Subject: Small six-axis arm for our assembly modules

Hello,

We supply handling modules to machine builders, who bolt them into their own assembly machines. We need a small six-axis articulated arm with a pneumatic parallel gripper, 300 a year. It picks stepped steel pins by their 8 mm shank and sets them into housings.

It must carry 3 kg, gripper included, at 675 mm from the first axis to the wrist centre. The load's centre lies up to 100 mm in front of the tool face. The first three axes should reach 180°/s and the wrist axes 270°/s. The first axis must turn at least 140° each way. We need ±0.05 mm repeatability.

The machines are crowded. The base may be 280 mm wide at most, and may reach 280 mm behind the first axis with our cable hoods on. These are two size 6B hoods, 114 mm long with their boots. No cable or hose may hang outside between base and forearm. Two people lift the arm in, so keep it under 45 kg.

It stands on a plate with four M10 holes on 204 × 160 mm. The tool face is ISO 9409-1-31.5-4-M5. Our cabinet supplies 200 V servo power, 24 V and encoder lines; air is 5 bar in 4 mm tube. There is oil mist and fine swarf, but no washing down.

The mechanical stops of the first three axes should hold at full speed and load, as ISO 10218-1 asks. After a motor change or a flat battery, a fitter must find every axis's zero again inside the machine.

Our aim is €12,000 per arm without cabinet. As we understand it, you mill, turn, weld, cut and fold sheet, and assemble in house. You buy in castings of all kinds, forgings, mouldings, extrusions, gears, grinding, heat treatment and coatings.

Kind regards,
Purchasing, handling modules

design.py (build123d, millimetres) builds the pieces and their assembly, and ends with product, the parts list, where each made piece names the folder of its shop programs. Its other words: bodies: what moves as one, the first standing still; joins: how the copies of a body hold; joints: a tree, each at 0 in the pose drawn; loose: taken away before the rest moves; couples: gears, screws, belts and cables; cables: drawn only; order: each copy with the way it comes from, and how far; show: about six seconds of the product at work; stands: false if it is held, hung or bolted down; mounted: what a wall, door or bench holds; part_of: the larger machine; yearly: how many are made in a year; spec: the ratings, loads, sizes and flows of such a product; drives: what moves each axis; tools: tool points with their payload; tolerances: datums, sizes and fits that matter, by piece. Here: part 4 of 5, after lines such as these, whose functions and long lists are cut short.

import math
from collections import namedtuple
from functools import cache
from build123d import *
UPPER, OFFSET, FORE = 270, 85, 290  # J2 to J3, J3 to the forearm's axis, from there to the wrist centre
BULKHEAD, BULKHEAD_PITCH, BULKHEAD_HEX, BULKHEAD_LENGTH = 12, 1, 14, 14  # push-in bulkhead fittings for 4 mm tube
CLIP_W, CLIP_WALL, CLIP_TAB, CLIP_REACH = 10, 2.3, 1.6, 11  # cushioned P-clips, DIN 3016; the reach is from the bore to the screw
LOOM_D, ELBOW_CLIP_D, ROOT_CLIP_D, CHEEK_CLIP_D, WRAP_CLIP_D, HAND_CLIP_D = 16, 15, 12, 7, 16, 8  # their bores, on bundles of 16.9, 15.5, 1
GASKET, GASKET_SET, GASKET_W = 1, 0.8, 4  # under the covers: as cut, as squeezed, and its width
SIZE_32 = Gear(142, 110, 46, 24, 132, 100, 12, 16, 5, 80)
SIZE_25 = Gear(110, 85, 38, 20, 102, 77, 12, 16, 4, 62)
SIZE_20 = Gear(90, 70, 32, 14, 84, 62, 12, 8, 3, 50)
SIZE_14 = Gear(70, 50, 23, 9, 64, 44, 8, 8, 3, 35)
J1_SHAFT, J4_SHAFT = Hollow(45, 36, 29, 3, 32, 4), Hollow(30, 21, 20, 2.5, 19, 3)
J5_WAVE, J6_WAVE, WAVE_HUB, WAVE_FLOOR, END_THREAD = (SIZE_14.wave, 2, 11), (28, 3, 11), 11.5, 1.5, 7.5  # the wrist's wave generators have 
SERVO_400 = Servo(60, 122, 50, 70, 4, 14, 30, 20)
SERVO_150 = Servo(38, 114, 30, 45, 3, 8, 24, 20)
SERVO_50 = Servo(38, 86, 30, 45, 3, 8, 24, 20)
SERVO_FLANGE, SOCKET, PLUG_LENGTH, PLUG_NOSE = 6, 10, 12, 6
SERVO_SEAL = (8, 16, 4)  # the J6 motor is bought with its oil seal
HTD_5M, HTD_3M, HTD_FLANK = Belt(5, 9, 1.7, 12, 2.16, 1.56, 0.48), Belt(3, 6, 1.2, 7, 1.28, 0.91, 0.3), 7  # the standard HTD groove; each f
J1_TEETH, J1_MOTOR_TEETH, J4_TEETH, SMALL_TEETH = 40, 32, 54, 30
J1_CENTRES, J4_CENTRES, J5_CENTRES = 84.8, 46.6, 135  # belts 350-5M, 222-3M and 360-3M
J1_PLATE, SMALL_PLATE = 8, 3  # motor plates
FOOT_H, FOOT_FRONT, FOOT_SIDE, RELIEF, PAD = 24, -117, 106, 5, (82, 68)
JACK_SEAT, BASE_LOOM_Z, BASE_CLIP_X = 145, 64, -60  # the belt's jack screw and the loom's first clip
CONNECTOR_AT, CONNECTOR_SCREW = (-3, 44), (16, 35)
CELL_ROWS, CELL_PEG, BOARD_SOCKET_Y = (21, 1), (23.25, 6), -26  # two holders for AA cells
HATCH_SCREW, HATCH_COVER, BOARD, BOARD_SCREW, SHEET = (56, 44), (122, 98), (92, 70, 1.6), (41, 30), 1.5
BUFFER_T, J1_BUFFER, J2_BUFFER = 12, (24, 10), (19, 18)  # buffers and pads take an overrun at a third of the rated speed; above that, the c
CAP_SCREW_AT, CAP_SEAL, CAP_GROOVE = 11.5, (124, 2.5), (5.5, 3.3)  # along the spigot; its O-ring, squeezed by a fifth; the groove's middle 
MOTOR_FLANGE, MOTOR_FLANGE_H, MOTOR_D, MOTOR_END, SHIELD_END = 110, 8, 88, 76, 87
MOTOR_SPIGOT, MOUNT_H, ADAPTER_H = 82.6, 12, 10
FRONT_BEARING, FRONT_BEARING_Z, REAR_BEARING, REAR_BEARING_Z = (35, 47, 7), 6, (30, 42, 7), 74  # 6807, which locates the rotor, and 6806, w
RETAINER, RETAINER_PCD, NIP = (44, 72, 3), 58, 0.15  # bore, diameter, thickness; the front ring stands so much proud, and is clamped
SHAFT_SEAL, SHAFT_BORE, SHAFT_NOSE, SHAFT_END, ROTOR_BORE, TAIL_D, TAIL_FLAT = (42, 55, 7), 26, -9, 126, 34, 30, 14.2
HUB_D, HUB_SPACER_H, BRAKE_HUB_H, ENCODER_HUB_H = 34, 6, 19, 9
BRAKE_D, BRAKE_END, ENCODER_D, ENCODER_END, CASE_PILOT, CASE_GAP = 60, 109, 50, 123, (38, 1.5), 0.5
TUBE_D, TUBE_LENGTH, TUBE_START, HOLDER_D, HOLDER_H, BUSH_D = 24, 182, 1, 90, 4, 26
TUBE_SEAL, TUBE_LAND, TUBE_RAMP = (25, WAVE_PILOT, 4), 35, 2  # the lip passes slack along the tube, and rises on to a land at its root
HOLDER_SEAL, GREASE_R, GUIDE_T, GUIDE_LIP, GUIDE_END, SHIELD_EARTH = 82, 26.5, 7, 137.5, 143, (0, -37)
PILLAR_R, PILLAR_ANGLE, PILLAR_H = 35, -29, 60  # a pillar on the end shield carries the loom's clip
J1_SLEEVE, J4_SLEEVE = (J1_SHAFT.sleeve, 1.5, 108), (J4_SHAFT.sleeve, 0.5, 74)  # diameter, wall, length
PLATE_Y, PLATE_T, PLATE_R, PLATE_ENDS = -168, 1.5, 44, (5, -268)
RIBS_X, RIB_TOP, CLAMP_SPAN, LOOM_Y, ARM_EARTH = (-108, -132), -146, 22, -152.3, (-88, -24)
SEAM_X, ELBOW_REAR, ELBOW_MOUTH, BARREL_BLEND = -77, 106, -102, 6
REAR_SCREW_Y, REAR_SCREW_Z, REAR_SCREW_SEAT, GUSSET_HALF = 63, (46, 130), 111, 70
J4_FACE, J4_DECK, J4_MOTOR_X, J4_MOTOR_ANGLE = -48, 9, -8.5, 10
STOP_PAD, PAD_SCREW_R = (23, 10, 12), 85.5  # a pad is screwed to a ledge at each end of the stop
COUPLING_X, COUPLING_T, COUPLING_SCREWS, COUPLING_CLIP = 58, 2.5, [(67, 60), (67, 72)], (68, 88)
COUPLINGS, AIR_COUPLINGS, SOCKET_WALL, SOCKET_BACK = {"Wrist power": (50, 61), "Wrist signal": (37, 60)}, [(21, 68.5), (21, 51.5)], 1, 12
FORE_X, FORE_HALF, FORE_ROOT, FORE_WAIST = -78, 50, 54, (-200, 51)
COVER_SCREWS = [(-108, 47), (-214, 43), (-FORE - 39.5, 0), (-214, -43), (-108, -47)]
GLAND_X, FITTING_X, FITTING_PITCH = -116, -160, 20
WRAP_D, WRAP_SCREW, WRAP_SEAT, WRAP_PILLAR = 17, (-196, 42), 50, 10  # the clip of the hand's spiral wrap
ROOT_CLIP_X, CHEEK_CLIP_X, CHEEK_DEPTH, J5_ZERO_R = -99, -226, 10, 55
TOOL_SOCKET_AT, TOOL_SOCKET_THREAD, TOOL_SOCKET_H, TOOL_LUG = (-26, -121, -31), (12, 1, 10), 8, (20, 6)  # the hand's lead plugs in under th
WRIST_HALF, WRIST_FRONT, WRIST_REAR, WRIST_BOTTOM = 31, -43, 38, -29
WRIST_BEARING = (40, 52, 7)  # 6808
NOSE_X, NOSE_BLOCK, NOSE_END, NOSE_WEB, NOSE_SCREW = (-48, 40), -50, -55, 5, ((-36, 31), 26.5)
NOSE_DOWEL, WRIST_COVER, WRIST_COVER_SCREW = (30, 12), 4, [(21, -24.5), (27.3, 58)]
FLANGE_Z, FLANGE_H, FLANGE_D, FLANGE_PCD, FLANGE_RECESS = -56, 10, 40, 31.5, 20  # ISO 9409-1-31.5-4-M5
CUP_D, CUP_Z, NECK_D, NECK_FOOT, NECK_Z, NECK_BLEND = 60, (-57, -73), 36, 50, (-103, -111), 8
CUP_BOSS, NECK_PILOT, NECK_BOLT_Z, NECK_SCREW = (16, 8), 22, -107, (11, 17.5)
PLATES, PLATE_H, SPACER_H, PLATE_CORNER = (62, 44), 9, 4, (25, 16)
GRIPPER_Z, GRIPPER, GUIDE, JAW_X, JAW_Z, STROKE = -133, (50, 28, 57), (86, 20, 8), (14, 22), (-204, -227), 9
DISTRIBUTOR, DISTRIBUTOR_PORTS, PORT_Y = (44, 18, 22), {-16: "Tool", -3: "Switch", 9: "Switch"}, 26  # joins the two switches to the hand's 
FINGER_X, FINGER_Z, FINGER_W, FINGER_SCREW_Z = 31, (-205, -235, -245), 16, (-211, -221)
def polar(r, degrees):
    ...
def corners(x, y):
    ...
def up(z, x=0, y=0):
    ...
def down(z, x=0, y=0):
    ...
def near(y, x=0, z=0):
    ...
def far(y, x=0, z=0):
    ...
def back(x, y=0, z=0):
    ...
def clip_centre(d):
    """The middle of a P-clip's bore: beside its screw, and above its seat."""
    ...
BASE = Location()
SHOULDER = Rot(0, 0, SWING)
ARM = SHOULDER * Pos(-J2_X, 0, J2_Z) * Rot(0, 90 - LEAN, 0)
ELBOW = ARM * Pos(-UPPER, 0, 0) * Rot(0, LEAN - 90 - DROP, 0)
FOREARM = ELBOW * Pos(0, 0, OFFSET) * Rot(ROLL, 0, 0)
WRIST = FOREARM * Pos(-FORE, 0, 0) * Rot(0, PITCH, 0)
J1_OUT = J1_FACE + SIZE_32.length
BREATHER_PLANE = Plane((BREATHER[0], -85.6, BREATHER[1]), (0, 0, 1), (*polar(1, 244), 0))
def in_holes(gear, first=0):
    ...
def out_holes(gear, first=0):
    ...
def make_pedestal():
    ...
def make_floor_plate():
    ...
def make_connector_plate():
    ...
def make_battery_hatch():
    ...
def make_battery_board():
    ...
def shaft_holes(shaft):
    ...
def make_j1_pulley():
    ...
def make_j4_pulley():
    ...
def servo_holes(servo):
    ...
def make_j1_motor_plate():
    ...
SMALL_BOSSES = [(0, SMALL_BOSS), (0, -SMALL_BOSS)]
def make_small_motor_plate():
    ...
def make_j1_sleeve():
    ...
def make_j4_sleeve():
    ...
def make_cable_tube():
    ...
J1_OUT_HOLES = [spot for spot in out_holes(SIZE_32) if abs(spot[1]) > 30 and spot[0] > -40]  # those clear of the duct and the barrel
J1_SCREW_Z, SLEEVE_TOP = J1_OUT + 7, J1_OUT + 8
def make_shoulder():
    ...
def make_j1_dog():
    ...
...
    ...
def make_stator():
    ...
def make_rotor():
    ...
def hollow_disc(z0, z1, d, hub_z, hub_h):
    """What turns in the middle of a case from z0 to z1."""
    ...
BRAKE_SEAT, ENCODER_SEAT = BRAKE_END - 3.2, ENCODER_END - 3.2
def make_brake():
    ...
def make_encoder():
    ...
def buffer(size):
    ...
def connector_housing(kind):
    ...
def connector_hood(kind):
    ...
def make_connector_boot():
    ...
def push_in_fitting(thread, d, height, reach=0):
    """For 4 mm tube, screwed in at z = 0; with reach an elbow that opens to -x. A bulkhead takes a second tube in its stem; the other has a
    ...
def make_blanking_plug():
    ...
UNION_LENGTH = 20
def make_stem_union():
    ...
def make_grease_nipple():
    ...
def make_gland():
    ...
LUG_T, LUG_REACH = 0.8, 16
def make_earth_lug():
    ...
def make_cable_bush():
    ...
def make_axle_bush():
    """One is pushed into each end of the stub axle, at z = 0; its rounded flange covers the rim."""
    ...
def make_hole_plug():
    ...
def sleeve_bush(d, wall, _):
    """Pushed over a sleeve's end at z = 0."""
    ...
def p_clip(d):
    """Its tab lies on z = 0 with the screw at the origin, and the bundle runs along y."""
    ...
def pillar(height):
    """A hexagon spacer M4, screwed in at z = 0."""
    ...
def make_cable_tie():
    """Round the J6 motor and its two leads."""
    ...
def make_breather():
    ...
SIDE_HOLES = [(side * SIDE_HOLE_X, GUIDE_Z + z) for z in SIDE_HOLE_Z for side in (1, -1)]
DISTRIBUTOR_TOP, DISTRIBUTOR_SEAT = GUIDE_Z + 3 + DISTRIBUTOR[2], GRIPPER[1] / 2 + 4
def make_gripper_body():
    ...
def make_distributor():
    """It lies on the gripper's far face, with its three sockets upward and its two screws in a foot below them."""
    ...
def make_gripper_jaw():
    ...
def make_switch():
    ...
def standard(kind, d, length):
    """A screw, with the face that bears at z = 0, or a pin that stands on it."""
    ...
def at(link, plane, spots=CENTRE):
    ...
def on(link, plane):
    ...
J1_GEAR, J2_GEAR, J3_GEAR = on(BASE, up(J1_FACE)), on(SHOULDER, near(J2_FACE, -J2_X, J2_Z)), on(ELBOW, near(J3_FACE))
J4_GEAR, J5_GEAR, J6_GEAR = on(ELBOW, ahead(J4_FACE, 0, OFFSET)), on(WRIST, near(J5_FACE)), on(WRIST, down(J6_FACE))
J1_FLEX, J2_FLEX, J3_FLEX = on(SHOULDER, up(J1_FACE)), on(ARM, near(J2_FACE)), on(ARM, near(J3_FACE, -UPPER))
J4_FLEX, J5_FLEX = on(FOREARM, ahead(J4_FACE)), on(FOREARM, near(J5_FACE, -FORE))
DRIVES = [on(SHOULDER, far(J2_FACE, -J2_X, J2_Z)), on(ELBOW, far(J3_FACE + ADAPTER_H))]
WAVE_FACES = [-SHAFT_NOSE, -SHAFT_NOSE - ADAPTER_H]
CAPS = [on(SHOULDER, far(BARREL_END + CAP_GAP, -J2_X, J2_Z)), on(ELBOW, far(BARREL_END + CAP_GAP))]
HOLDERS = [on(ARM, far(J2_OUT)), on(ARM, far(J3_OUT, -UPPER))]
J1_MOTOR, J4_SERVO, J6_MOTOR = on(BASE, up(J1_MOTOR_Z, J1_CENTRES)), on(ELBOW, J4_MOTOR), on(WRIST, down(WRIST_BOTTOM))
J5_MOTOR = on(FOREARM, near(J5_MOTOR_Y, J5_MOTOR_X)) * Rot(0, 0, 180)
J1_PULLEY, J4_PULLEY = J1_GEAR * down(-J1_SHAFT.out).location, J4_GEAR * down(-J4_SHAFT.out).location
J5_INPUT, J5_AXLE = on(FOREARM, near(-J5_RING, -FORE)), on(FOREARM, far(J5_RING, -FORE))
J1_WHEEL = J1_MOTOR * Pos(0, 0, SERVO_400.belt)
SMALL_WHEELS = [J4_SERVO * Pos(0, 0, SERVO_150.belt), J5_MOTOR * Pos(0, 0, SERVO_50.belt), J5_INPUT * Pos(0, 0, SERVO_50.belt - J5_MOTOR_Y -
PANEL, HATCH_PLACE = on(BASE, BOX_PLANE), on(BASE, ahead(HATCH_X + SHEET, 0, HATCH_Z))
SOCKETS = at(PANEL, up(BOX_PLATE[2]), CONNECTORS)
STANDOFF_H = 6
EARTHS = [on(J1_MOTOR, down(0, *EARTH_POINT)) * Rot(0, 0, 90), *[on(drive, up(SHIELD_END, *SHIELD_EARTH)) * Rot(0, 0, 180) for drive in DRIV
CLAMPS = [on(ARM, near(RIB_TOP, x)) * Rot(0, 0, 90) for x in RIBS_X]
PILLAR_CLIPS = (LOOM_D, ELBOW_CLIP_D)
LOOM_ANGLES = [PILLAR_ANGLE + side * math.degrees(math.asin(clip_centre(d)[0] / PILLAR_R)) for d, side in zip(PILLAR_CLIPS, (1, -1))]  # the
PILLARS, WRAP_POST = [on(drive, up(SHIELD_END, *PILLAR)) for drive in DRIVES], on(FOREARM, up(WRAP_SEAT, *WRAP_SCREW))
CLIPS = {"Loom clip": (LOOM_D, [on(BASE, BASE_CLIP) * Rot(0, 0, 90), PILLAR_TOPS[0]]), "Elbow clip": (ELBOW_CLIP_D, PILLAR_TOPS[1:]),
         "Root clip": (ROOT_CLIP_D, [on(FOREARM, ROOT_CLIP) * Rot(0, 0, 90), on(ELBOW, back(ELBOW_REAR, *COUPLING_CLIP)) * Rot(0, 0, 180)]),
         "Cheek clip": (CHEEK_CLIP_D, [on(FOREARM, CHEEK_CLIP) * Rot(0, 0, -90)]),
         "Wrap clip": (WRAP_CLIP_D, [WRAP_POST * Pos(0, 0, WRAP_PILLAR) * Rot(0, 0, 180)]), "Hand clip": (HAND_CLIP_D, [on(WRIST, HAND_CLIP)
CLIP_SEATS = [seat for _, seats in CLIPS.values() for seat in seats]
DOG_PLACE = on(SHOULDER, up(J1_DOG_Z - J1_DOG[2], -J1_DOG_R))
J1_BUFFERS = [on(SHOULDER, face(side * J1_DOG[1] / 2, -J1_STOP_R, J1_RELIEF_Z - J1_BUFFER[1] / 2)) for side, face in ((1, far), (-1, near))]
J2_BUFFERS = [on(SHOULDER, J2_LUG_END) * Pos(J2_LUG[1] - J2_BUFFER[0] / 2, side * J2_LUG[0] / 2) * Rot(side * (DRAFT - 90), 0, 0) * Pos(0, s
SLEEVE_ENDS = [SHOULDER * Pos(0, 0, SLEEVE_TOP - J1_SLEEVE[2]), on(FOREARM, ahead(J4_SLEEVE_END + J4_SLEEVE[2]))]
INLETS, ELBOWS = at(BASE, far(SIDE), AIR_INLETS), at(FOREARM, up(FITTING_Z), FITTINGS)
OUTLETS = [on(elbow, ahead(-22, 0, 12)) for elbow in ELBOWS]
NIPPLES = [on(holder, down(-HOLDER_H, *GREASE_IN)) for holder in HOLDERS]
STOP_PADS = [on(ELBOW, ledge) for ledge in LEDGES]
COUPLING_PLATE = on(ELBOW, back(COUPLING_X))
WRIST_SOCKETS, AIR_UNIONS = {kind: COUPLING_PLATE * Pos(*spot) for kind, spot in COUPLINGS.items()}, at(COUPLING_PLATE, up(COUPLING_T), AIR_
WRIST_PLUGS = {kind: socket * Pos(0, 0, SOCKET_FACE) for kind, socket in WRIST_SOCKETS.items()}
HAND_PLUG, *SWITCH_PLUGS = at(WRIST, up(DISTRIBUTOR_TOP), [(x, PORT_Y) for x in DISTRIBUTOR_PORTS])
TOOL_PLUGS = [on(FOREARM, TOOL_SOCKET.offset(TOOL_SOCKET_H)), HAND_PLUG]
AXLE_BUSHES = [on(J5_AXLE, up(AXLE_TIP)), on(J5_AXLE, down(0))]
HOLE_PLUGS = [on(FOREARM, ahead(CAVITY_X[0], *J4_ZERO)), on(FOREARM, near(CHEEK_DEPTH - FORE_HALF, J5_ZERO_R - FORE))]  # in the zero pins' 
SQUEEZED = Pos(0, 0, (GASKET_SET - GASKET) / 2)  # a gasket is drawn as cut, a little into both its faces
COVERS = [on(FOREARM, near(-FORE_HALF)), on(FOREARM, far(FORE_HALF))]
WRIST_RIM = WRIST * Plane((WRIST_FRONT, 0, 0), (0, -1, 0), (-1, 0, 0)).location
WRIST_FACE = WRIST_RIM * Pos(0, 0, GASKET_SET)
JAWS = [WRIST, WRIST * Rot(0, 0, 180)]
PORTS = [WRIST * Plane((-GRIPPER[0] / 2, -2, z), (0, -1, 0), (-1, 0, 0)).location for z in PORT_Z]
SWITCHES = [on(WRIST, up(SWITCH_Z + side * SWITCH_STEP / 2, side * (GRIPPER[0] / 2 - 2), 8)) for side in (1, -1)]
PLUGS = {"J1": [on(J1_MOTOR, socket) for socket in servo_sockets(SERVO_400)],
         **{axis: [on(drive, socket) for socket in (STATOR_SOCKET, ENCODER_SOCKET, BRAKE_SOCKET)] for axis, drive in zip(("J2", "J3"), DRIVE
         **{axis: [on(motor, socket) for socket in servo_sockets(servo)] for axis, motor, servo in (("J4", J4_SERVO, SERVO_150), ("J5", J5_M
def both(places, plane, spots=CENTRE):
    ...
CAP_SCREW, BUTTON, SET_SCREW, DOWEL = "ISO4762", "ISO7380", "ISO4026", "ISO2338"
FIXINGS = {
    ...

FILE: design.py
    "J1 flange screw": (CAP_SCREW, 5, 20, at(SHOULDER, up(J1_SCREW_Z), J1_OUT_HOLES)),
    "Drive screw": (CAP_SCREW, 5, 30, both(DRIVES, up(MOTOR_FLANGE_H + MOUNT_H), in_holes(SIZE_32))),
    "Retainer screw": ("ISO10642", 3, 8, both(DRIVES, up(FRONT_BEARING_END + RETAINER[2] - 0.05), RETAINER_HOLES)),
    "Shield screw": (CAP_SCREW, 3, 20, both(DRIVES, up(SHIELD_END), SHIELD_HOLES)),
    "Brake screw": (CAP_SCREW, 3, 25, both(DRIVES, up(BRAKE_SEAT), BRAKE_HOLES)),
    "Encoder screw": (CAP_SCREW, 3, 16, both(DRIVES, up(ENCODER_SEAT), ENCODER_HOLES)),
    "Guide screw": (BUTTON, 3, 12, both(DRIVES, up(ENCODER_END + GUIDE_T), GUIDE_HOLES)),
    "Wave screw": (CAP_SCREW, 3, 10, both(DRIVES, down(SHAFT_NOSE - 5), WAVE_HOLES)),
    "Cap screw": (BUTTON, 3, 6, [on(cap, seat) for cap in CAPS for seat in CAP_SEATS]),
    "Relief screw": (BUTTON, 5, 6, both(HOLDERS, down(-HOLDER_H, *GREASE_OUT))),
    "Clip screw": (CAP_SCREW, 4, 8, both(CLIP_SEATS, up(CLIP_TAB))),
    "J2 hub screw": (CAP_SCREW, 5, 20, at(ARM, near(J2_OUT - 5), out_holes(SIZE_32))),
    "J3 hub screw": (CAP_SCREW, 4, 16, at(ARM, near(J3_OUT - 5, -UPPER), out_holes(SIZE_25, 15))),
    "J3 spline screw": (CAP_SCREW, 4, 12, at(DRIVES[1], up(ADAPTER_SEAT), in_holes(SIZE_25))),
    "Clamp screw": (CAP_SCREW, 4, 8, at(ARM, near(RIB_TOP - CLAMP_T), CLAMP_SCREWS)),
    "Side plate screw": (BUTTON, 4, 10, at(ARM, near(PLATE_Y - GASKET_SET - PLATE_T), PLATE_SCREWS)),
    "Coupling screw": (CAP_SCREW, 4, 10, at(COUPLING_PLATE, up(COUPLING_T), COUPLING_SCREWS)),
    "Pad screw": (BUTTON, 3, 16, both(STOP_PADS, up(STOP_PAD[2]), PAD_SCREW)),
    "Rear cover screw": (CAP_SCREW, 4, 12, at(ELBOW, back(REAR_SCREW_SEAT), REAR_SCREWS)),
    "J4 spline screw": (CAP_SCREW, 3, 16, at(J4_GEAR, down(-J4_DECK), in_holes(SIZE_20, 22.5))),
    "J4 flange screw": (CAP_SCREW, 3, 20, at(J4_FLEX, down(SIZE_20.length - SIZE_20.ring), out_holes(SIZE_20, 15))),
    "J4 pulley screw": (CAP_SCREW, 2.5, 8, at(J4_PULLEY, up(J4_SHAFT.cap), shaft_holes(J4_SHAFT))),
    "Servo screw": (CAP_SCREW, 3, 10, both((J4_SERVO, J5_MOTOR, J6_MOTOR), down(-SERVO_FLANGE), servo_holes(SERVO_50))),
    "Motor plate screw": (CAP_SCREW, 4, 12, at(J4_SERVO, down(0), SMALL_BOSSES) + at(J5_MOTOR, up(SMALL_PLATE), SMALL_BOSSES)),
    "Pulley set screw": (SET_SCREW, 3, 8, both(SMALL_WHEELS, back(SHAFT_FLAT + 8))),
    "End screw": (BUTTON, 3, 8, [on(J5_FLEX, down(J5_WAVE_SEAT)), on(J6_GEAR, up(J6_WAVE_SEAT))]),
    "J5 flange screw": (CAP_SCREW, 3, 16, at(J5_INPUT, up(INPUT_SEAT), out_holes(SIZE_14, 22.5))),
    "J5 spline screw": (CAP_SCREW, 3, 10, at(WRIST, far(J5_SCREW_Y), in_holes(SIZE_14, 22.5))),
    "Axle screw": (CAP_SCREW, 3, 12, at(J5_AXLE, up(AXLE_SEAT), out_holes(SIZE_14, 22.5))),
    "Cover screw": (CAP_SCREW, 4, 16, both(COVERS, up(COVER_SEAT), COVER_SCREWS)),
    "Wrist cover screw": (CAP_SCREW, 3, 10, at(WRIST_FACE, up(WRIST_COVER), WRIST_COVER_SCREWS)),
    "Nose screw": (CAP_SCREW, 4, 30, at(WRIST, down(NOSE_BLOCK), NOSE_SCREWS)),
    "Nose dowel": (DOWEL, 3, 10, at(WRIST, up(WRIST_BOTTOM - 5), NOSE_DOWELS)),
    "J6 case screw": (CAP_SCREW, 3, 20, at(J6_GEAR, up(J6_SEAT), J6_HOLES)),
    "Tool flange screw": (CAP_SCREW, 4, 12, at(WRIST, down(FLANGE_SEAT), FLANGE_SCREWS)),
    "Tool dowel": (DOWEL, 5, 18, at(WRIST, up(FLANGE_Z - 14), FLANGE_PIN)),
    "Tool screw": (BUTTON, 5, 12, at(WRIST, down(CUP_SEAT), FLANGE_HOLES)),
    "Neck dowel": (DOWEL, 4, 12, at(WRIST, up(CUP_Z[1] - 6), NECK_DOWEL)),
    "Neck bolt": (CAP_SCREW, 8, 40, at(WRIST, down(NECK_BOLT_Z))),
    "Neck screw": (CAP_SCREW, 3, 25, at(WRIST, down(NECK_SCREW_Z), NECK_HOLES)),
    "Stack screw": (CAP_SCREW, 4, 20, at(WRIST, up(NECK_Z[1]), STACK_SCREWS)),
    "Stack dowel": (DOWEL, 4, 20, at(WRIST, up(GRIPPER_Z + 1), STACK_DOWELS)),
    "Gripper screw": (CAP_SCREW, 5, 12, at(WRIST, up(GRIPPER_Z + 3.6), GRIPPER_HOLES)),
    "Distributor screw": (BUTTON, 4, 10, [on(WRIST, far(DISTRIBUTOR_SEAT, x, z)) for x, z in SIDE_HOLES[:2]]),
    "Finger screw": (CAP_SCREW, 4, 16, both(JAWS, back(FINGER_X, 0, FINGER_SCREW_Z[0]))),
    "Flush finger screw": ("ISO10642", 4, 16, both(JAWS, back(FINGER_X - 0.05, 0, FINGER_SCREW_Z[1]))),
}


def copies(piece, places):
    return [place * piece for place in places]


def fixings(name):
    *sizes, places = FIXINGS[name]
    return copies(standard(*sizes), places)


def clips(name):
    d, seats = CLIPS[name]
    return copies(p_clip(d), seats)


def along(places, z):
    return [place * Pos(0, 0, z) for place in places]


if __name__ == "__main__":
    assembly = Compound(children=[
        BASE * make_pedestal(),  # Pedestal-1
        on(BASE, up(RELIEF - SHEET)) * make_floor_plate(),  # Floor plate-1
        PANEL * make_connector_plate(),  # Connector plate-1
        SOCKETS[0] * connector_housing("Power"),  # Power housing-1
        SOCKETS[0] * connector_hood("Power"),  # Power hood-1
        SOCKETS[0] * make_connector_boot(),  # Power boot-1
        SOCKETS[1] * connector_housing("Signal"),  # Signal housing-1
        SOCKETS[1] * connector_hood("Signal"),  # Signal hood-1
        SOCKETS[1] * make_connector_boot(),  # Signal boot-1
        *copies(push_in_fitting(BULKHEAD, 10, 12), INLETS),  # Air inlet
        on(BASE, BREATHER_PLANE) * make_breather(),  # Breather-1
        HATCH_PLACE * make_battery_hatch(),  # Battery hatch-1
        *copies(ring(3, 4.2, 0, STANDOFF_H), at(HATCH_PLACE, up(0), corners(*BOARD_SCREW))),  # Board standoff
        HATCH_PLACE * Pos(0, 0, STANDOFF_H) * make_battery_board(),  # Battery board-1
        J1_GEAR * circular_spline(SIZE_32, shaft=J1_SHAFT),  # J1 circular spline-1
        J1_FLEX * flexspline(SIZE_32, shaft=J1_SHAFT),  # J1 flexspline-1
        J1_GEAR * hollow_wave_generator(SIZE_32, J1_SHAFT),  # J1 wave generator-1
        J1_PULLEY * make_j1_pulley(),  # J1 pulley-1
        J1_MOTOR * servo_case(SERVO_400),  # J1 servo-1
        J1_MOTOR * servo_rotor(SERVO_400),  # J1 servo shaft-1
        J1_MOTOR * make_j1_motor_plate(),  # J1 motor plate-1
        *copies(make_earth_lug(), EARTHS),  # Earth lug
        J1_WHEEL * motor_pulley(HTD_5M, J1_MOTOR_TEETH, SERVO_400.shaft, 5),  # J1 motor pulley-1
        J1_WHEEL * timing_belt(HTD_5M, J1_MOTOR_TEETH, J1_TEETH, J1_CENTRES),  # J1 belt-1
        SHOULDER * make_shoulder(),  # Shoulder-1
        SLEEVE_ENDS[0] * make_j1_sleeve(),  # J1 sleeve-1
        SLEEVE_ENDS[0] * sleeve_bush(*J1_SLEEVE),  # J1 bush-1
        SHOULDER * Pos(0, 0, J1_OUT + 0.45) * o_ring(100),  # J1 O-ring-1
        DOG_PLACE * make_j1_dog(),  # J1 dog-1
        *copies(buffer(J1_BUFFER), J1_BUFFERS),  # J1 buffer
        *copies(buffer(J2_BUFFER), J2_BUFFERS),  # J2 buffer
        *copies(make_motor_cap(), CAPS),  # Motor cap
        *copies(o_ring(*CAP_SEAL), along(CAPS, CAP_GROOVE[0] - CAP_GAP)),  # Cap O-ring
        *copies(make_motor_housing(), DRIVES),  # Motor housing
        *copies(o_ring(86), along(DRIVES, 0.45)),  # Motor O-ring
        *copies(lip_seal(*SHAFT_SEAL), along(DRIVES, -3)),  # Shaft seal
        *copies(bearing_ring(FRONT_BEARING, True), along(DRIVES, FRONT_BEARING_Z)),  # Front bearing outer ring
        *copies(bearing_ring(FRONT_BEARING, False), along(DRIVES, FRONT_BEARING_Z)),  # Front bearing inner ring
        *copies(make_bearing_retainer(), along(DRIVES, FRONT_BEARING_END)),  # Bearing retainer
        *copies(make_stator(), DRIVES),  # Stator
        *copies(make_rotor(), DRIVES),  # Rotor
        *copies(make_rotor_shaft(), DRIVES),  # Rotor shaft
        *copies(bearing_ring(REAR_BEARING, True), along(DRIVES, REAR_BEARING_Z)),  # Rear bearing outer ring
        *copies(bearing_ring(REAR_BEARING, False), along(DRIVES, REAR_BEARING_Z)),  # Rear bearing inner ring
        *copies(make_wave_spring(), along(DRIVES, REAR_BEARING_END)),  # Wave spring
        *copies(make_end_shield(), DRIVES),  # End shield
        *copies(make_brake(), DRIVES),  # Brake
        *copies(hollow_disc(SHIELD_END, BRAKE_END, 46, BRAKE_HUB_Z, BRAKE_HUB_H), DRIVES),  # Brake disc
        *copies(make_encoder(), DRIVES),  # Encoder
        *copies(hollow_disc(BRAKE_END, ENCODER_END, 37, ENCODER_HUB_Z, ENCODER_HUB_H), DRIVES),  # Encoder ring
        *copies(make_hub_spacer(), [on(drive, up(z)) for z in HUB_SPACERS_Z for drive in DRIVES]),  # Hub spacer
        *copies(make_ring_nut(), along(DRIVES, NUT_Z)),  # Ring nut
        *copies(make_tube_guide(), DRIVES),  # Tube guide
        *copies(pillar(PILLAR_H), PILLARS),  # Loom pillar
        *clips("Loom clip"),  # Loom clip
        *copies(lip_seal(*TUBE_SEAL), along(DRIVES, SHAFT_NOSE - 7)),  # Tube seal
        J2_GEAR * circular_spline(SIZE_32),  # J2 circular spline-1
        J2_FLEX * flexspline(SIZE_32),  # J2 flexspline-1
        J2_GEAR * flanged_wave_generator(SIZE_32, WAVE_FACES[0]),  # J2 wave generator-1
        ARM * make_upper_arm(),  # Upper arm-1
        on(ARM, near(PLATE_Y - GASKET_SET)) * make_side_plate(),  # Side plate-1
        on(ARM, near(PLATE_Y)) * SQUEEZED * make_side_gasket(),  # Side gasket-1
        *copies(make_tube_holder(), HOLDERS),  # Tube holder
        *copies(o_ring(HOLDER_SEAL), along(HOLDERS, -0.45)),  # Holder O-ring
        *copies(make_cable_bush(), HOLDERS),  # Cable bush
        *copies(make_grease_nipple(), NIPPLES),  # Grease nipple
        *copies(make_cable_tube(), along(HOLDERS, TUBE_START)),  # Cable tube
        *copies(make_loom_clamp(), CLAMPS),  # Loom clamp

        *copies(make_loom_pad(), along(CLAMPS, CLAMP_H - LOOM_PAD[2]) + along(CLAMPS, 1 - LOOM_PAD[2])),  # Loom pad
        ELBOW * make_elbow_housing(),  # Elbow housing-1
        ELBOW * make_rear_cover(),  # Rear cover-1
        *clips("Elbow clip"),  # Elbow clip
        on(ELBOW, back(ELBOW_REAR)) * SQUEEZED * make_rear_gasket(),  # Rear gasket-1
        COUPLING_PLATE * make_coupling_plate(),  # Coupling plate-1
        WRIST_SOCKETS["Wrist power"] * panel_socket("Wrist power"),  # Wrist power socket-1
        WRIST_SOCKETS["Wrist signal"] * panel_socket("Wrist signal"),  # Wrist signal socket-1
        WRIST_PLUGS["Wrist power"] * latching_plug("Wrist power"),  # Wrist power plug-1
        WRIST_PLUGS["Wrist signal"] * latching_plug("Wrist signal"),  # Wrist signal plug-1
        *copies(push_in_fitting(BULKHEAD, 10, 12), AIR_UNIONS),  # Air union
        *copies(make_stop_pad(), STOP_PADS),  # Stop pad
        DRIVES[1] * make_adapter_ring(),  # Adapter ring-1
        J3_GEAR * circular_spline(SIZE_25),  # J3 circular spline-1
        J3_FLEX * flexspline(SIZE_25, 15),  # J3 flexspline-1
        J3_GEAR * flanged_wave_generator(SIZE_25, WAVE_FACES[1]),  # J3 wave generator-1
        J4_GEAR * circular_spline(SIZE_20, 22.5, J4_SHAFT),  # J4 circular spline-1
        J4_FLEX * flexspline(SIZE_20, 15, J4_SHAFT, through=True),  # J4 flexspline-1
        J4_GEAR * hollow_wave_generator(SIZE_20, J4_SHAFT),  # J4 wave generator-1
        J4_PULLEY * make_j4_pulley(),  # J4 pulley-1
        J4_SERVO * servo_case(SERVO_150),  # J4 servo-1
        J4_SERVO * servo_rotor(SERVO_150),  # J4 servo shaft-1
        *copies(make_small_motor_plate(), (J4_SERVO, J5_MOTOR)),  # Small motor plate
        *copies(motor_pulley(HTD_3M, SMALL_TEETH, 8, 3), SMALL_WHEELS),  # Small pulley
        SMALL_WHEELS[0] * timing_belt(HTD_3M, SMALL_TEETH, J4_TEETH, J4_CENTRES),  # J4 belt-1
        FOREARM * make_forearm(),  # Forearm-1
        *copies(make_forearm_cover(), COVERS),  # Forearm cover
        *copies(make_forearm_gasket(), [cover * SQUEEZED for cover in COVERS]),  # Forearm gasket
        *copies(make_hole_plug(), HOLE_PLUGS),  # Hole plug
        on(FOREARM, TOOL_SOCKET) * make_tool_socket(),  # Tool socket-1
        *clips("Root clip"),  # Root clip
        *clips("Cheek clip"),  # Cheek clip
        WRAP_POST * pillar(WRAP_PILLAR),  # Wrap pillar-1
        *clips("Wrap clip"),  # Wrap clip
        on(FOREARM, back(J4_SLEEVE_END)) * make_j4_sleeve(),  # J4 sleeve-1
        SLEEVE_ENDS[1] * sleeve_bush(*J4_SLEEVE),  # J4 bush-1
        on(FOREARM, back(J4_OUT - 0.45)) * o_ring(60),  # J4 O-ring-1
        on(FOREARM, up(GLAND_Z, GLAND_X)) * make_gland(),  # Gland-1
        *copies(push_in_fitting(BULKHEAD, 12, 18, 22), ELBOWS),  # Air elbow
        *copies(make_stem_union(), OUTLETS[:2]),  # Stem union
        OUTLETS[2] * make_blanking_plug(),  # Blanking plug-1
        *copies(servo_case(SERVO_50), (J5_MOTOR, J6_MOTOR)),  # Wrist servo
        *copies(servo_rotor(SERVO_50), (J5_MOTOR, J6_MOTOR)),  # Wrist servo shaft
        on(J6_MOTOR, down(2.5)) * lip_seal(*SERVO_SEAL),  # Servo oil seal-1
        J6_MOTOR * Pos(0, 0, -58) * make_cable_tie(),  # Cable tie-1
        SMALL_WHEELS[1] * Rot(0, 0, 180) * timing_belt(HTD_3M, SMALL_TEETH, SMALL_TEETH, J5_CENTRES),  # J5 belt-1
        J5_GEAR * circular_spline(SIZE_14, 22.5),  # J5 circular spline-1
        J5_FLEX * flexspline(SIZE_14, 22.5, through=True),  # J5 flexspline-1
        J5_FLEX * bored_wave_generator(J5_WAVE, J5_WAVE_MOUTH, J5_WAVE_SEAT),  # J5 wave generator-1
        J5_INPUT * make_input_cover(),  # Input cover-1
        J5_INPUT * make_input_shaft(),  # Input shaft-1
        on(J5_INPUT, up(INPUT_SEAL_Z)) * lip_seal(*INPUT_SEAL),  # Input seal-1
        *copies(bearing_ring(INPUT_BEARING, True), [on(J5_INPUT, up(z)) for z in INPUT_BEARING_Z]),  # Input bearing outer ring
        *copies(bearing_ring(INPUT_BEARING, False), [on(J5_INPUT, up(z)) for z in INPUT_BEARING_Z]),  # Input bearing inner ring
        J5_AXLE * make_stub_axle(),  # Stub axle-1
        *copies(make_axle_bush(), AXLE_BUSHES),  # Axle bush
        J5_AXLE * Pos(0, 0, AXLE_TIP) * bearing_ring(WRIST_BEARING, False),  # Wrist bearing inner ring-1
        J5_AXLE * Pos(0, 0, AXLE_TIP) * bearing_ring(WRIST_BEARING, True),  # Wrist bearing outer ring-1
        WRIST * make_wrist_body(),  # Wrist body-1
        WRIST_FACE * make_wrist_cover(),  # Wrist cover-1
        WRIST_RIM * SQUEEZED * make_wrist_gasket(),  # Wrist gasket-1
        WRIST * make_wrist_nose(),  # Wrist nose-1
        J6_GEAR * make_j6_reducer_case(),  # J6 circular spline-1
        J6_GEAR * make_j6_reducer_output(),  # J6 flexspline-1
        J6_GEAR * bored_wave_generator(J6_WAVE, J6_WAVE[1], J6_WAVE_SEAT),  # J6 wave generator-1
        WRIST * make_tool_flange(),  # Tool flange-1
        WRIST * make_tool_cup(),  # Tool cup-1
        WRIST * make_neck(),  # Neck-1
        WRIST * make_upper_plate(),  # Upper plate-1
        *clips("Hand clip"),  # Hand clip
        on(WRIST, up(SPACER_Z - SPACER_H)) * make_spacer_plate(),  # Spacer plate-1
        WRIST * make_lower_plate(),  # Lower plate-1
        WRIST * make_gripper_body(),  # Gripper body-1
        *copies(make_gripper_jaw(), JAWS),  # Gripper jaw
        *copies(make_finger(), JAWS),  # Finger
        *copies(push_in_fitting(5, 9, 16, 16), PORTS),  # Speed controller
        *copies(make_switch(), SWITCHES),  # Jaw switch
        WRIST * make_distributor(),  # Distributor-1
        *copies(round_plug("Tool"), TOOL_PLUGS),  # Tool plug
        *copies(round_plug("Switch"), SWITCH_PLUGS),  # Switch plug
        WRIST * make_work_pin(),  # Work pin-1
        *copies(latching_plug("Power"), [plugs[0] for plugs in PLUGS.values()]),  # Power plug
        *copies(round_plug("Encoder"), [plugs[1] for plugs in PLUGS.values()]),  # Encoder plug
        *copies(latching_plug("Brake"), [PLUGS[axis][2] for axis in ("J2", "J3")]),  # Brake plug
        *fixings("Hold-down bolt"),  # Hold-down bolt
        *fixings("Floor screw"),  # Floor screw
        *fixings("Panel screw"),  # Panel screw
        *fixings("Connector screw"),  # Connector screw
        *fixings("Hatch screw"),  # Hatch screw
        *fixings("Board screw"),  # Board screw
        *fixings("J1 spline screw"),  # J1 spline screw
        *fixings("J1 pulley screw"),  # J1 pulley screw
        *fixings("J1 motor screw"),  # J1 motor screw
        *fixings("J1 plate screw"),  # J1 plate screw
        *fixings("Jack screw"),  # Jack screw
        *fixings("Earth screw"),  # Earth screw
        *fixings("J1 set screw"),  # J1 set screw
        *fixings("J1 stop"),  # J1 stop
        *fixings("Dog screw"),  # Dog screw
        *fixings("J1 flange screw"),  # J1 flange screw
        *fixings("Drive screw"),  # Drive screw
        *fixings("Retainer screw"),  # Retainer screw
        *fixings("Shield screw"),  # Shield screw
        *fixings("Brake screw"),  # Brake screw
        *fixings("Encoder screw"),  # Encoder screw
        *fixings("Guide screw"),  # Guide screw
        *fixings("Wave screw"),  # Wave screw
        *fixings("Cap screw"),  # Cap screw
        *fixings("Relief screw"),  # Relief screw
        *fixings("Clip screw"),  # Clip screw
        *fixings("J2 hub screw"),  # J2 hub screw
        *fixings("J3 hub screw"),  # J3 hub screw
        *fixings("J3 spline screw"),  # J3 spline screw
        *fixings("Clamp screw"),  # Clamp screw
        *fixings("Side plate screw"),  # Side plate screw
        *fixings("Coupling screw"),  # Coupling screw
        *fixings("Pad screw"),  # Pad screw
        *fixings("Rear cover screw"),  # Rear cover screw
        *fixings("J4 spline screw"),  # J4 spline screw
        *fixings("J4 flange screw"),  # J4 flange screw
        *fixings("J4 pulley screw"),  # J4 pulley screw
        *fixings("Servo screw"),  # Servo screw
        *fixings("Motor plate screw"),  # Motor plate screw
        *fixings("Pulley set screw"),  # Pulley set screw
        *fixings("End screw"),  # End screw
        *fixings("J5 flange screw"),  # J5 flange screw
        *fixings("J5 spline screw"),  # J5 spline screw
        *fixings("Axle screw"),  # Axle screw
        *fixings("Cover screw"),  # Cover screw
        *fixings("Wrist cover screw"),  # Wrist cover screw
        *fixings("Nose screw"),  # Nose screw
        *fixings("Nose dowel"),  # Nose dowel
        *fixings("J6 case screw"),  # J6 case screw
        *fixings("Tool flange screw"),  # Tool flange screw
        *fixings("Tool dowel"),  # Tool dowel
        *fixings("Tool screw"),  # Tool screw
        *fixings("Neck dowel"),  # Neck dowel
        *fixings("Neck bolt"),  # Neck bolt
        *fixings("Neck screw"),  # Neck screw
        *fixings("Stack screw"),  # Stack screw
        *fixings("Stack dowel"),  # Stack dowel
        *fixings("Gripper screw"),  # Gripper screw
        *fixings("Distributor screw"),  # Distributor screw
        *fixings("Finger screw"),  # Finger screw
        *fixings("Flush finger screw"),  # Flush finger screw
    ])


# ================================================================ the harness
def point(link, *xyz):
    return (link * Pos(*xyz)).position


def way(link, *xyz):
    return point(link, *xyz) - link.position


LINKS = {"base": BASE, "shoulder": SHOULDER, "upper arm": ARM, "elbow": ELBOW, "forearm": FOREARM, "wrist": WRIST, "hand": WRIST}


def via(body, *spots):
    return [(body, point(LINKS[body], *spot)) for spot in spots]


def into(body, place, lead=0, height=PLUG_LENGTH - 2):
    """The last corners of a lead that ends on a plug or fitting."""
    return [(body, point(place, 0, 0, height + run)) for run in ([lead, 6, 0] if lead > 45 else [lead, 0] if lead else [0])]


def behind(k, r, z=None):
    """A corner of the loom behind the J2 or J3 motor; without z, level with its clip."""
    return (("shoulder", "elbow")[k], point(DRIVES[k], *polar(r, LOOM_ANGLES[k]), z or SHIELD_END + PILLAR_H + clip_centre(PILLAR_CLIPS[k])[1]))


def packed(slots, *path):
    return [(body, spot, slots) for body, spot in path]


POWER_D, ENCODER_LEAD_D, AIR_D = 4.5, 3.5, 4
# Where each lead lies in the bundle's section
BASE_SLOTS = {"J2 encoder": (-3.3, 1.7), "J2 power": (1.3, -6.1), "J3 encoder": (-6.7, 0.7), "J3 power": (-5.4, -3.1), "J4 encoder": (-2.7, -6.1), "J4 power": (-2.6, 5.6), "J5 encoder": (2.5, -2),
              "J5 power": (0.7, 1.6), "J6 encoder": (4.9, -4.5), "J6 power": (1.9, 5.9), "air open": (-1.2, -2.2), "air shut": (6.4, -1), "earth": (-6.2, 3.7), "signals": (5.4, 3.1)}
LANE_SLOTS = {**BASE_SLOTS, "J1 power": (10.5, 0), "J1 encoder": (10.5, 0)}
FLAT_SLOTS = {"J3 encoder": (-5.4, -2.2), "J3 power": (-9, 1.75), "J4 encoder": (-1.8, -2.2), "J4 power": (-4.5, 1.75), "J5 encoder": (1.8, -2.2), "J5 power": (0, 1.75),
              "J6 encoder": (5.4, -2.2), "J6 power": (4.5, 1.75), "air open": (-9.3, -2.3), "air shut": (9.3, -2.3), "signals": (9, 1.75)}
ARM_SLOTS = {"J3 encoder": (-1.3, 1.6), "J3 power": (-5.3, 1.7), "J4 encoder": (0.1, -1.6), "J4 power": (-4.7, -2.8), "J5 encoder": (2.2, 1.2), "J5 power": (-1.1, -5.4),
             "J6 encoder": (5, 3.3), "J6 power": (1.5, 5.3), "air open": (-2.7, 5.1), "air shut": (5.7, -0.4), "signals": (3.6, -4.2)}
WRIST_SLOTS = {"J5 encoder": (0, 0), "J5 power": (2.8, -2.8), "J6 encoder": (-3.2, 3.2), "J6 power": (0.8, 3.9), "air open": (4.1, 1.3), "air shut": (-1.2, -4.1), "signals": (-3.9, -0.7)}

# The trunk: up J1's sleeve, in a bow through the shoulder's duct, round the J2 motor and through its shaft, along the upper arm, and through the J3 shaft to the coupling plate.
# The wrist's loom: from that plate through a clip, in one free turn round the elbow's room, and through J4's sleeve.
# Both are gripped in every link, and lie loose and greased between the clips. Their leads are rated for 360 degrees a metre each way, and are laid untwisted in the middle of each range:
# J1 160 degrees over 535 mm, J2 105 over 345, J3 115 over 375, J4 160 over 535, which is some 300 a metre in each.
LANES = {side: [("base", point(PANEL, CONNECTOR_AT[0], -side * CONNECTOR_AT[1], z)) for z in (-2.5, -27)] + via("base", (118, side * 74, 200), (60, side * 76, 140), (BASE_CLIP_X - 25, side * 50, BASE_LOOM_Z)) for side in (1, -1)}
BOW_X, BOW_Z, CLAMPED_Y = 70, (276, 320), RIB_TOP - (CLAMP_H - LOOM_PAD[2] + 1) / 2
TRUNK = [*packed(BASE_SLOTS, *via("base", (BASE_CLIP_X - 25, 0, BASE_LOOM_Z), (0, 0, BASE_LOOM_Z)), *via("shoulder", (0, 0, BOW_Z[0]), (BOW_X, 0, BOW_Z[0]), (BOW_X, 0, BOW_Z[1]), (0, 0, BOW_Z[1] + 6)),
                 behind(0, 50, 104), behind(0, 50), behind(0, 0), *via("upper arm", (0, LOOM_Y, 0))),
         *packed(FLAT_SLOTS, *via("upper arm", (RIBS_X[0] + 12, CLAMPED_Y, 0), (RIBS_X[1] - 12, CLAMPED_Y, 0))),
         *packed(ARM_SLOTS, *via("upper arm", (-215, -159.5, 0), (-UPPER, -159.5, 0)), behind(1, 0), behind(1, 44))]
BEHIND_J2, IN_ARM = 9, 10  # how many of its corners lie before these places
TURN_X, TURN_Y, TURN_Z = (-18, 118), (COUPLING_CLIP[0] - clip_centre(ROOT_CLIP_D)[0], 13), (64, 116, 122)
RISER_X = ELBOW_REAR + clip_centre(ROOT_CLIP_D)[1]
WRIST_LOOM = packed(WRIST_SLOTS, *via("elbow", (COUPLING_X, TURN_Y[0], TURN_Z[0]), (RISER_X, TURN_Y[0], TURN_Z[0]), (RISER_X, TURN_Y[0], TURN_Z[1]), (TURN_X[0], TURN_Y[0], TURN_Z[1]),
                                      (TURN_X[0], TURN_Y[1], TURN_Z[2]), (TURN_X[1], TURN_Y[1], TURN_Z[2]), (TURN_X[1], 0, OFFSET)), *via("forearm", (-108, 0, 0)))


def bundled(name, path, first, axes):
    """The corners of one lead of a bundle, whose section has these two axes along the run first, and is carried on from there without a twist."""
    runs = [(b - a).normalized() for (_, a, _), (_, b, _) in zip(path, path[1:])]
    section = {first: axes}
    for k in [*range(first + 1, len(runs)), *range(first - 1, -1, -1)]:
        known = k - 1 if k > first else k + 1
        section[k] = [axis - (runs[k] + runs[known]) * (axis.dot(runs[k]) / (1 + runs[k].dot(runs[known]))) for axis in section[known]]
    lead = []
    for k, (body, corner, slots) in enumerate(path):
        if name in slots:
            run, (u, v) = runs[max(k - 1, 0)], section[max(k - 1, 0)]
            aside, mitre = u * slots[name][0] + v * slots[name][1], run + runs[min(k, len(runs) - 1)]
            lead.append((body, corner + aside - run * (aside.dot(mitre) / run.dot(mitre))))
    return lead


def in_loom(name, side):
    return bundled(name, packed(LANE_SLOTS, *LANES[side]) + TRUNK, len(LANES[side]) + IN_ARM, (way(ARM, 0, 0, 1), way(ARM, 0, 1, 0)))


# Each line to the wrist: its socket or union on the coupling plate, and how far its two halves end before and behind that place
CONTACTS = {**{name: (WRIST_PLUGS[kind] * Pos(0, y), -SOCKET_FACE - SOCKET_BACK + 2, PLUG_LENGTH - 2)
               for name, kind, y in (("J5 power", "Wrist power", -4), ("J6 power", "Wrist power", 4), ("J5 encoder", "Wrist signal", 0), ("J6 encoder", "Wrist signal", 7), ("signals", "Wrist signal", -7))},
            **{name: (union, -BULKHEAD_LENGTH, 12) for name, union in zip(("air open", "air shut"), AIR_UNIONS)}}


def to_the_coupling(name, side):
    place, end, _ = CONTACTS[name]
    return in_loom(name, side) + into("elbow", place, -22, end)


def from_the_coupling(name):
    place, _, start = CONTACTS[name]
    return into("elbow", place, 9, start)[::-1] + bundled(name, WRIST_LOOM, 0, (way(ELBOW, 0, 1, 0), way(ELBOW, 0, 0, 1)))[1:]


def cable(d, finish, path, radius=None):
    """A lead along corners, each of them rounded."""
    radius, through = radius or 3.15 * d, []
    runs = [b - a for (_, a), (_, b) in zip(path, path[1:])]
    spread = [0, *[math.tan(math.radians(a.get_angle(b)) / 2) for a, b in zip(runs, runs[1:])], 0]
    for k, (body, corner) in enumerate(path):
        a, b = runs[max(k - 1, 0)].normalized(), runs[min(k, len(runs) - 1)].normalized()
        if spread[k] < 0.01:
            through.append((body, corner, b))
            continue
        r = min(radius, 0.98 * runs[k - 1].length / (spread[k - 1] + spread[k]), 0.98 * runs[k].length / (spread[k] + spread[k + 1]))
        reach = r * spread[k]
        through += [(body, corner - a * reach, a), (body, corner + (b - a).normalized() * (math.hypot(r, reach) - r), (a + b).normalized()), (body, corner + b * reach, b)]
    return {"d": d, "finish": finish, "through": [[body, [round(v, 2) for v in spot], [round(v, 3) for v in heading]] for body, spot, heading in through]}


# J6's leads cross J5 in one free turn under the far cover, from the cheek's clip round the axle and back over themselves; a tie holds them on the J6 motor.
# They too are laid untwisted in the middle of the range, with 410 mm from clip to tie
J5_LOOP_R, J5_LOOP_Y = (28, 23.5), (56, 61)  # the power and the encoder lead, from J5's axis; the turn's two levels
J5_LOOP_BACK, J5_LOOP_DROP, J5_LOOP_BEND = 44, 14, 4  # its rear half is drawn back so far, and ends so much lower; its bends' radius, in diameters


def motor_leads():
    leads, lane = [], len(LANES[1])
    for k, (kind, d, side, finish) in enumerate((("power", POWER_D, -1, "orange rubber"), ("encoder", ENCODER_LEAD_D, 1, "green rubber"))):
        loom = {axis: in_loom(f"{axis} {kind}", side) for axis in PLUGS}
        plug = {axis: PLUGS[axis][k] for axis in PLUGS}
        aside, loop, cheek = (1.75, -2.25)[k], J5_LOOP_R[k], FORE_HALF - CHEEK_DEPTH + clip_centre(CHEEK_CLIP_D)[1]
        in_wrist = ([(-4, 28, 2), (-24, 6, 2)], [(-4, 28, -3), (-26, 4, -10), (-24, -7.5, 4)])[k]  # they leave the axle aslant, along the motor's bevel and clear of the bush
        (low, high), front, rear = J5_LOOP_Y, -FORE - loop, J5_LOOP_BACK - FORE + loop
        to_the_cheek = via("forearm", (-120, low, aside), (-203, low, aside), (-216, cheek, aside), (CHEEK_CLIP_X + 2, cheek, aside))
        from_the_cheek = via("forearm", (CHEEK_CLIP_X, cheek, aside), (-236, cheek, aside), (-249 + aside / 2, low, aside))
        round_j5 = via("forearm", (-280 + aside / 2, low, loop), (front, low, loop), (front, low, -loop), (rear, high, -loop), (rear, high, loop - J5_LOOP_DROP), (-FORE - 2, high, aside))
        paths = [
            loom["J1"][:lane - 1] + via("base", (34, side * 56, 122)) + into("base", plug["J1"], 42),
            loom["J2"][:lane + BEHIND_J2] + into("shoulder", plug["J2"], (62, 36)[k]),
            loom["J3"] + [behind(1, 46, 200 - 8 * k)] + into("elbow", plug["J3"], (97, 61)[k]),
            loom["J4"] + via("elbow", (14 - 5 * k, 40, 60), (24 - 5 * k, -18, 56 + 4 * k)) + into("elbow", plug["J4"], 45),
            *[to_the_coupling(f"{axis} {kind}", side) for axis in ("J5", "J6")],
            from_the_coupling(f"J5 {kind}") + into("forearm", plug["J5"], 24),
        ]
        leads += [cable(d, finish, path) for path in paths]
        laid = cable(d, finish, straight_on(from_the_coupling(f"J6 {kind}"), 12) + to_the_cheek)
        free = cable(d, finish, from_the_cheek + round_j5 + via("wrist", *in_wrist) + into("wrist", plug["J6"]), J5_LOOP_BEND * d)
        leads.append({**laid, "through": laid["through"] + free["through"]})
    for body, drive, lug, (power, _, brake) in zip(("shoulder", "elbow"), DRIVES, EARTHS[1:], (PLUGS["J2"], PLUGS["J3"])):
        leads.append(cable(2.5, "black rubber", into(body, power * Pos(0, -2, 0), 25)[::-1] + into(body, brake, 11)))
        round_the_brake = [(body, point(drive, -52, 2, SHIELD_END + z)) for z in (36, 2.2)] + [(body, point(lug, x, 0, 2.2)) for x in (40, LUG_REACH)]
        leads.append(cable(2.5, "green plastic", into(body, power * Pos(0, 2, 0), 19)[::-1] + round_the_brake))
    return leads


# From its clip on the forearm to the clip on the hand the bundle is 490 long; J6 at either end of its range, with J5 at its worst, takes 420.
# The loop that holds this slack stands out on the forearm's far side
WRAP_X, WRAP_Z = WRAP_SCREW[0] - clip_centre(WRAP_D)[0], WRAP_SEAT + WRAP_PILLAR + clip_centre(WRAP_D)[1]
WRAP = via("forearm", (WRAP_X, 34, WRAP_Z), (WRAP_X, 75, WRAP_Z), (-147, 195, 59)) + via("wrist", (125, 115, 25), (46, 85, 0)) + via("hand", (38, 76, -114))
WRAP_BEND = 52
HAND_SLOTS = {"air open": (1.5, 2), "air shut": (1.5, -2), "signals": (-2.25, 0)}


def in_wrap(x, name, *beyond):
    """A lead's corners through the wrap and the clip on the hand, and straight on beyond it."""
    y, z = HAND_CLIP.origin.Y + clip_centre(HAND_CLIP_D)[1] + HAND_SLOTS[name][0], HAND_CLIP.origin.Z - clip_centre(HAND_CLIP_D)[0] + HAND_SLOTS[name][1]
    corners_in_wrap = [(body, spot + way(WRIST, x, 0, 0)) for body, spot in WRAP]
    heading = (WRAP[-1][1] - WRAP[-2][1]).normalized()
    return corners_in_wrap + [("hand", corners_in_wrap[-1][1] + heading * (-114 - z))] + via("hand", *[(run, y, z) for run in (27 + x, 8, *beyond)])


def straight_on(path, run):
    """Carries a path's last corner further."""
    (_, before), (body, last) = path[-2:]
    return path[:-1] + [(body, last + (last - before).normalized() * run)]


def tool_leads():
    leads, mouth = [], via("forearm", (WRAP_X, 16, WRAP_Z))[0][1]
    for k, name in enumerate(("air open", "air shut")):
        (x, y), aside = FITTINGS[k], 8 * k - 4
        leads.append(cable(AIR_D, "orange plastic", into("base", INLETS[k], -20 - 7 * k, -BULKHEAD_LENGTH)[::-1] + to_the_coupling(name, 1)[2:]))
        leads.append(cable(AIR_D, "orange plastic", from_the_coupling(name) + via("forearm", (-135, y, 23.5), (x, y, 23.5)) + into("forearm", ELBOWS[k], 0, -BULKHEAD_LENGTH)))
        outlet = into("forearm", OUTLETS[k], 13, UNION_LENGTH)[::-1]
        port = [("hand", point(PORTS[k], -run, 0, 11.5)) for run in (34 + 6 * k, 16)]
        leads.append(cable(AIR_D, "orange plastic", outlet + via("forearm", (-216, 16 - 14 * k, 114 - 3 * k), (-234, -46 - 8 * k, 70 - 6 * k)) + [("forearm", mouth + way(WRIST, aside, 0, 0))] + in_wrap(aside, name, -10) + port, WRAP_BEND))
    # The hand's lead has a plug at each end; the inner one passes through the gland's hole
    gland, (_, x, z) = on(FOREARM, up(GLAND_Z, GLAND_X)), TOOL_SOCKET_AT
    leads.append(cable(POWER_D, "black rubber", to_the_coupling("signals", 1)))
    leads.append(cable(POWER_D, "black rubber", straight_on(from_the_coupling("signals"), 13) + via("forearm", (x, 6, z)) + into("forearm", on(FOREARM, TOOL_SOCKET), 0, 2 - TOOL_SOCKET_THREAD[2])))
    inside = cable(POWER_D, "black rubber", into("forearm", TOOL_PLUGS[0], 16)[::-1] + via("forearm", (GLAND_X, -60, 26), (GLAND_X, 0, 26)) + into("forearm", gland, 0, 0))
    outside = cable(POWER_D, "black rubber", into("forearm", gland, 0, 22) + via("forearm", (GLAND_X, 10, 132), (-174, 18, 132)) + [("forearm", mouth)] + in_wrap(0, "signals", -2, min(DISTRIBUTOR_PORTS)) + into("hand", HAND_PLUG), WRAP_BEND)
    leads.append({**inside, "through": inside["through"] + outside["through"]})
    slacks = [(23, 8, -157), (28, 7, -141), (28, 27, -141)], [(-23, 8, -157), (-28, 8, -145), (-29, 25, -145), (-58, 32, -184), (-44, 56, -168), (-3, 50, -143)]
    for switch, slack, plug, rise in zip(SWITCHES, slacks, SWITCH_PLUGS[::-1], (14, 12)):
        leads.append(cable(3, "grey plastic", into("hand", switch, 0, 0) + via("hand", *slack) + into("hand", plug, rise)))
    return leads + [cable(WRAP_D, "black plastic", WRAP, WRAP_BEND)]


def base_leads():
    board = [("base", point(HATCH_PLACE, 0, BOARD_SOCKET_Y, z)) for z in (STANDOFF_H + BOARD[2], 22)]
    plate, arm = [[(body, point(lug, x, 0, 2.2)) for x in (LUG_REACH + 16, LUG_REACH)] for body, lug in (("base", EARTHS[0]), ("upper arm", EARTHS[3]))]
    return [cable(3, "black rubber", board + via("base", (124, 44, 126), (128, 70, 140), (128, 60, 190)) + LANES[1][1::-1]),
            cable(2.5, "green plastic", LANES[-1][:2] + via("base", (130, -60, 190), (126, -78, 150)) + plate),
            cable(2.5, "green plastic", in_loom("earth", -1)[:len(LANES[1]) + IN_ARM] + arm)]


# ================================================================ pieces, bodies and the order of assembly
def each(name, part=0, parts=1):
    """The copies of a fixing, or one of equal shares of them."""
    count = len(FIXINGS[name][3]) // parts
    return [f"{name}-{part * count + k + 1}" for k in range(count)]


def named(k, *names):
    return [f"{name}-{k}" for name in names]


def several(name, *numbers):
    return [f"{name}-{k}" for k in numbers]


def reducer(axis):
    return named(1, f"{axis} circular spline", f"{axis} flexspline", f"{axis} wave generator")


def plugs(*axes):
    return [f"{kind} plug-{axis}" for axis in axes for kind in ("Power", "Encoder")] + [f"Brake plug-{axis - 1}" for axis in axes if axis in (2, 3)]


def drive_case(k):
    return (named(k + 1, "Motor housing", "Motor O-ring", "Shaft seal", "Front bearing outer ring", "Bearing retainer", "Stator", "Rear bearing outer ring", "Wave spring", "End shield", "Brake", "Encoder", "Tube guide",
                  "Loom pillar", "Motor cap", "Cap O-ring") + named(k + 2, "Earth lug", "Earth screw", "Clip screw") + [("Loom clip-2", "Elbow clip-1")[k]] + plugs(k + 2)
            + [copy for name in ("Drive screw", "Retainer screw", "Shield screw", "Brake screw", "Encoder screw", "Guide screw", "Cap screw") for copy in each(name, k, 2)])


def drive_rotor(k):
    return (named(k + 1, "Rotor shaft", "Rotor", "Front bearing inner ring", "Rear bearing inner ring", "Brake disc", "Encoder ring", "Ring nut", "Tube seal") + several("Hub spacer", k + 1, k + 3)
            + [f"J{k + 2} wave generator-1"] + each("Wave screw", k, 2))


def put(names, link=BASE, heading=(0, 0, 1), travel=150):
    return {"put": [names] if isinstance(names, str) else names, "from": [round(v, 6) for v in way(link, *heading)], "travel": travel}


def screwed(name, part=0, parts=1, travel=None):
    """Screws that point one way go in at one step, along their own axis."""
    _, _, length, places = FIXINGS[name]
    return put(each(name, part, parts), places[part * len(places) // parts], travel=travel or length + 150)


def one_by_one(name, part=0, parts=1, count=1):
    return [screwed(name, part * count + k, parts * count, 40) for k in range(count)]


def first(name):
    return {"put": [name] if isinstance(name, str) else name}


def group(name, *steps):
    return {"group": name, "steps": list(steps)}


def wound(name):
    # A belt is laid over its pulleys with the motor slid in
    return {"put": [name], "in_place": "wound"}


UP, DOWN = (0, 0, 1), (0, 0, -1)


def plugged(axis):
    return [put(copy, plug, UP, 12) for copy, plug in zip(plugs(axis), PLUGS[f"J{axis}"])]

def clipped(name, k=0):
    seat = CLIPS[name][1][k]
    return [put(f"{name}-{k + 1}", seat, UP, 25), screwed("Clip screw", next(n for n, other in enumerate(CLIP_SEATS) if other is seat), len(CLIP_SEATS), 40)]


def drive_steps(k):
    """The J2 or J3 drive, built on the bench."""
    drive, piece = DRIVES[k], lambda *names: named(k + 1, *names)
    adapter = [put("Adapter ring-1", drive, UP), screwed("J3 spline screw")] if k else []
    return [group(f"J{k + 2} shield", first(piece("End shield")), put(piece("Wave spring"), drive, DOWN)),
            group(f"J{k + 2} motor", first(piece("Motor housing")), put(piece("Shaft seal"), drive, DOWN), put(piece("Front bearing outer ring", "Front bearing inner ring"), drive, UP),
                  put(piece("Bearing retainer"), drive, UP), screwed("Retainer screw", k, 2),
                  put(piece("Rotor shaft"), drive, DOWN), put(piece("Stator", "Rotor"), drive, UP), put(piece("Rear bearing outer ring", "Rear bearing inner ring"), drive, UP),
                  put(f"@J{k + 2} shield", drive, UP), screwed("Shield screw", k, 2), put(f"Earth lug-{k + 2}", drive, UP), screwed("Earth screw", k + 1, len(EARTHS)), put(piece("Loom pillar"), drive, UP),
                  put(piece("Hub spacer"), drive, UP), put(piece("Brake", "Brake disc"), drive, UP), screwed("Brake screw", k, 2), put(f"Hub spacer-{k + 3}", drive, UP),
                  put(piece("Encoder", "Encoder ring"), drive, UP), screwed("Encoder screw", k, 2), put(piece("Ring nut"), drive, UP), put(piece("Motor O-ring"), drive, DOWN), *plugged(k + 2)),
            group(f"J{k + 2} drive", first(reducer(f"J{k + 2}")), *adapter, put(f"@J{k + 2} motor", drive, UP), screwed("Wave screw", k, 2), put(piece("Tube seal"), drive, DOWN))]


def guided(k):
    return [put(f"Tube guide-{k + 1}", DRIVES[k], UP), screwed("Guide screw", k, 2)]


def small_motor_steps(k, case, shaft, place):
    axis = f"J{k + 4}"
    return group(f"{axis} motor", first([case, shaft]), put(f"Small motor plate-{k + 1}", place, UP), screwed("Servo screw", k, 3), put(f"Small pulley-{k + 1}", place, UP),
                 screwed("Pulley set screw", k, 3), *plugged(k + 4))
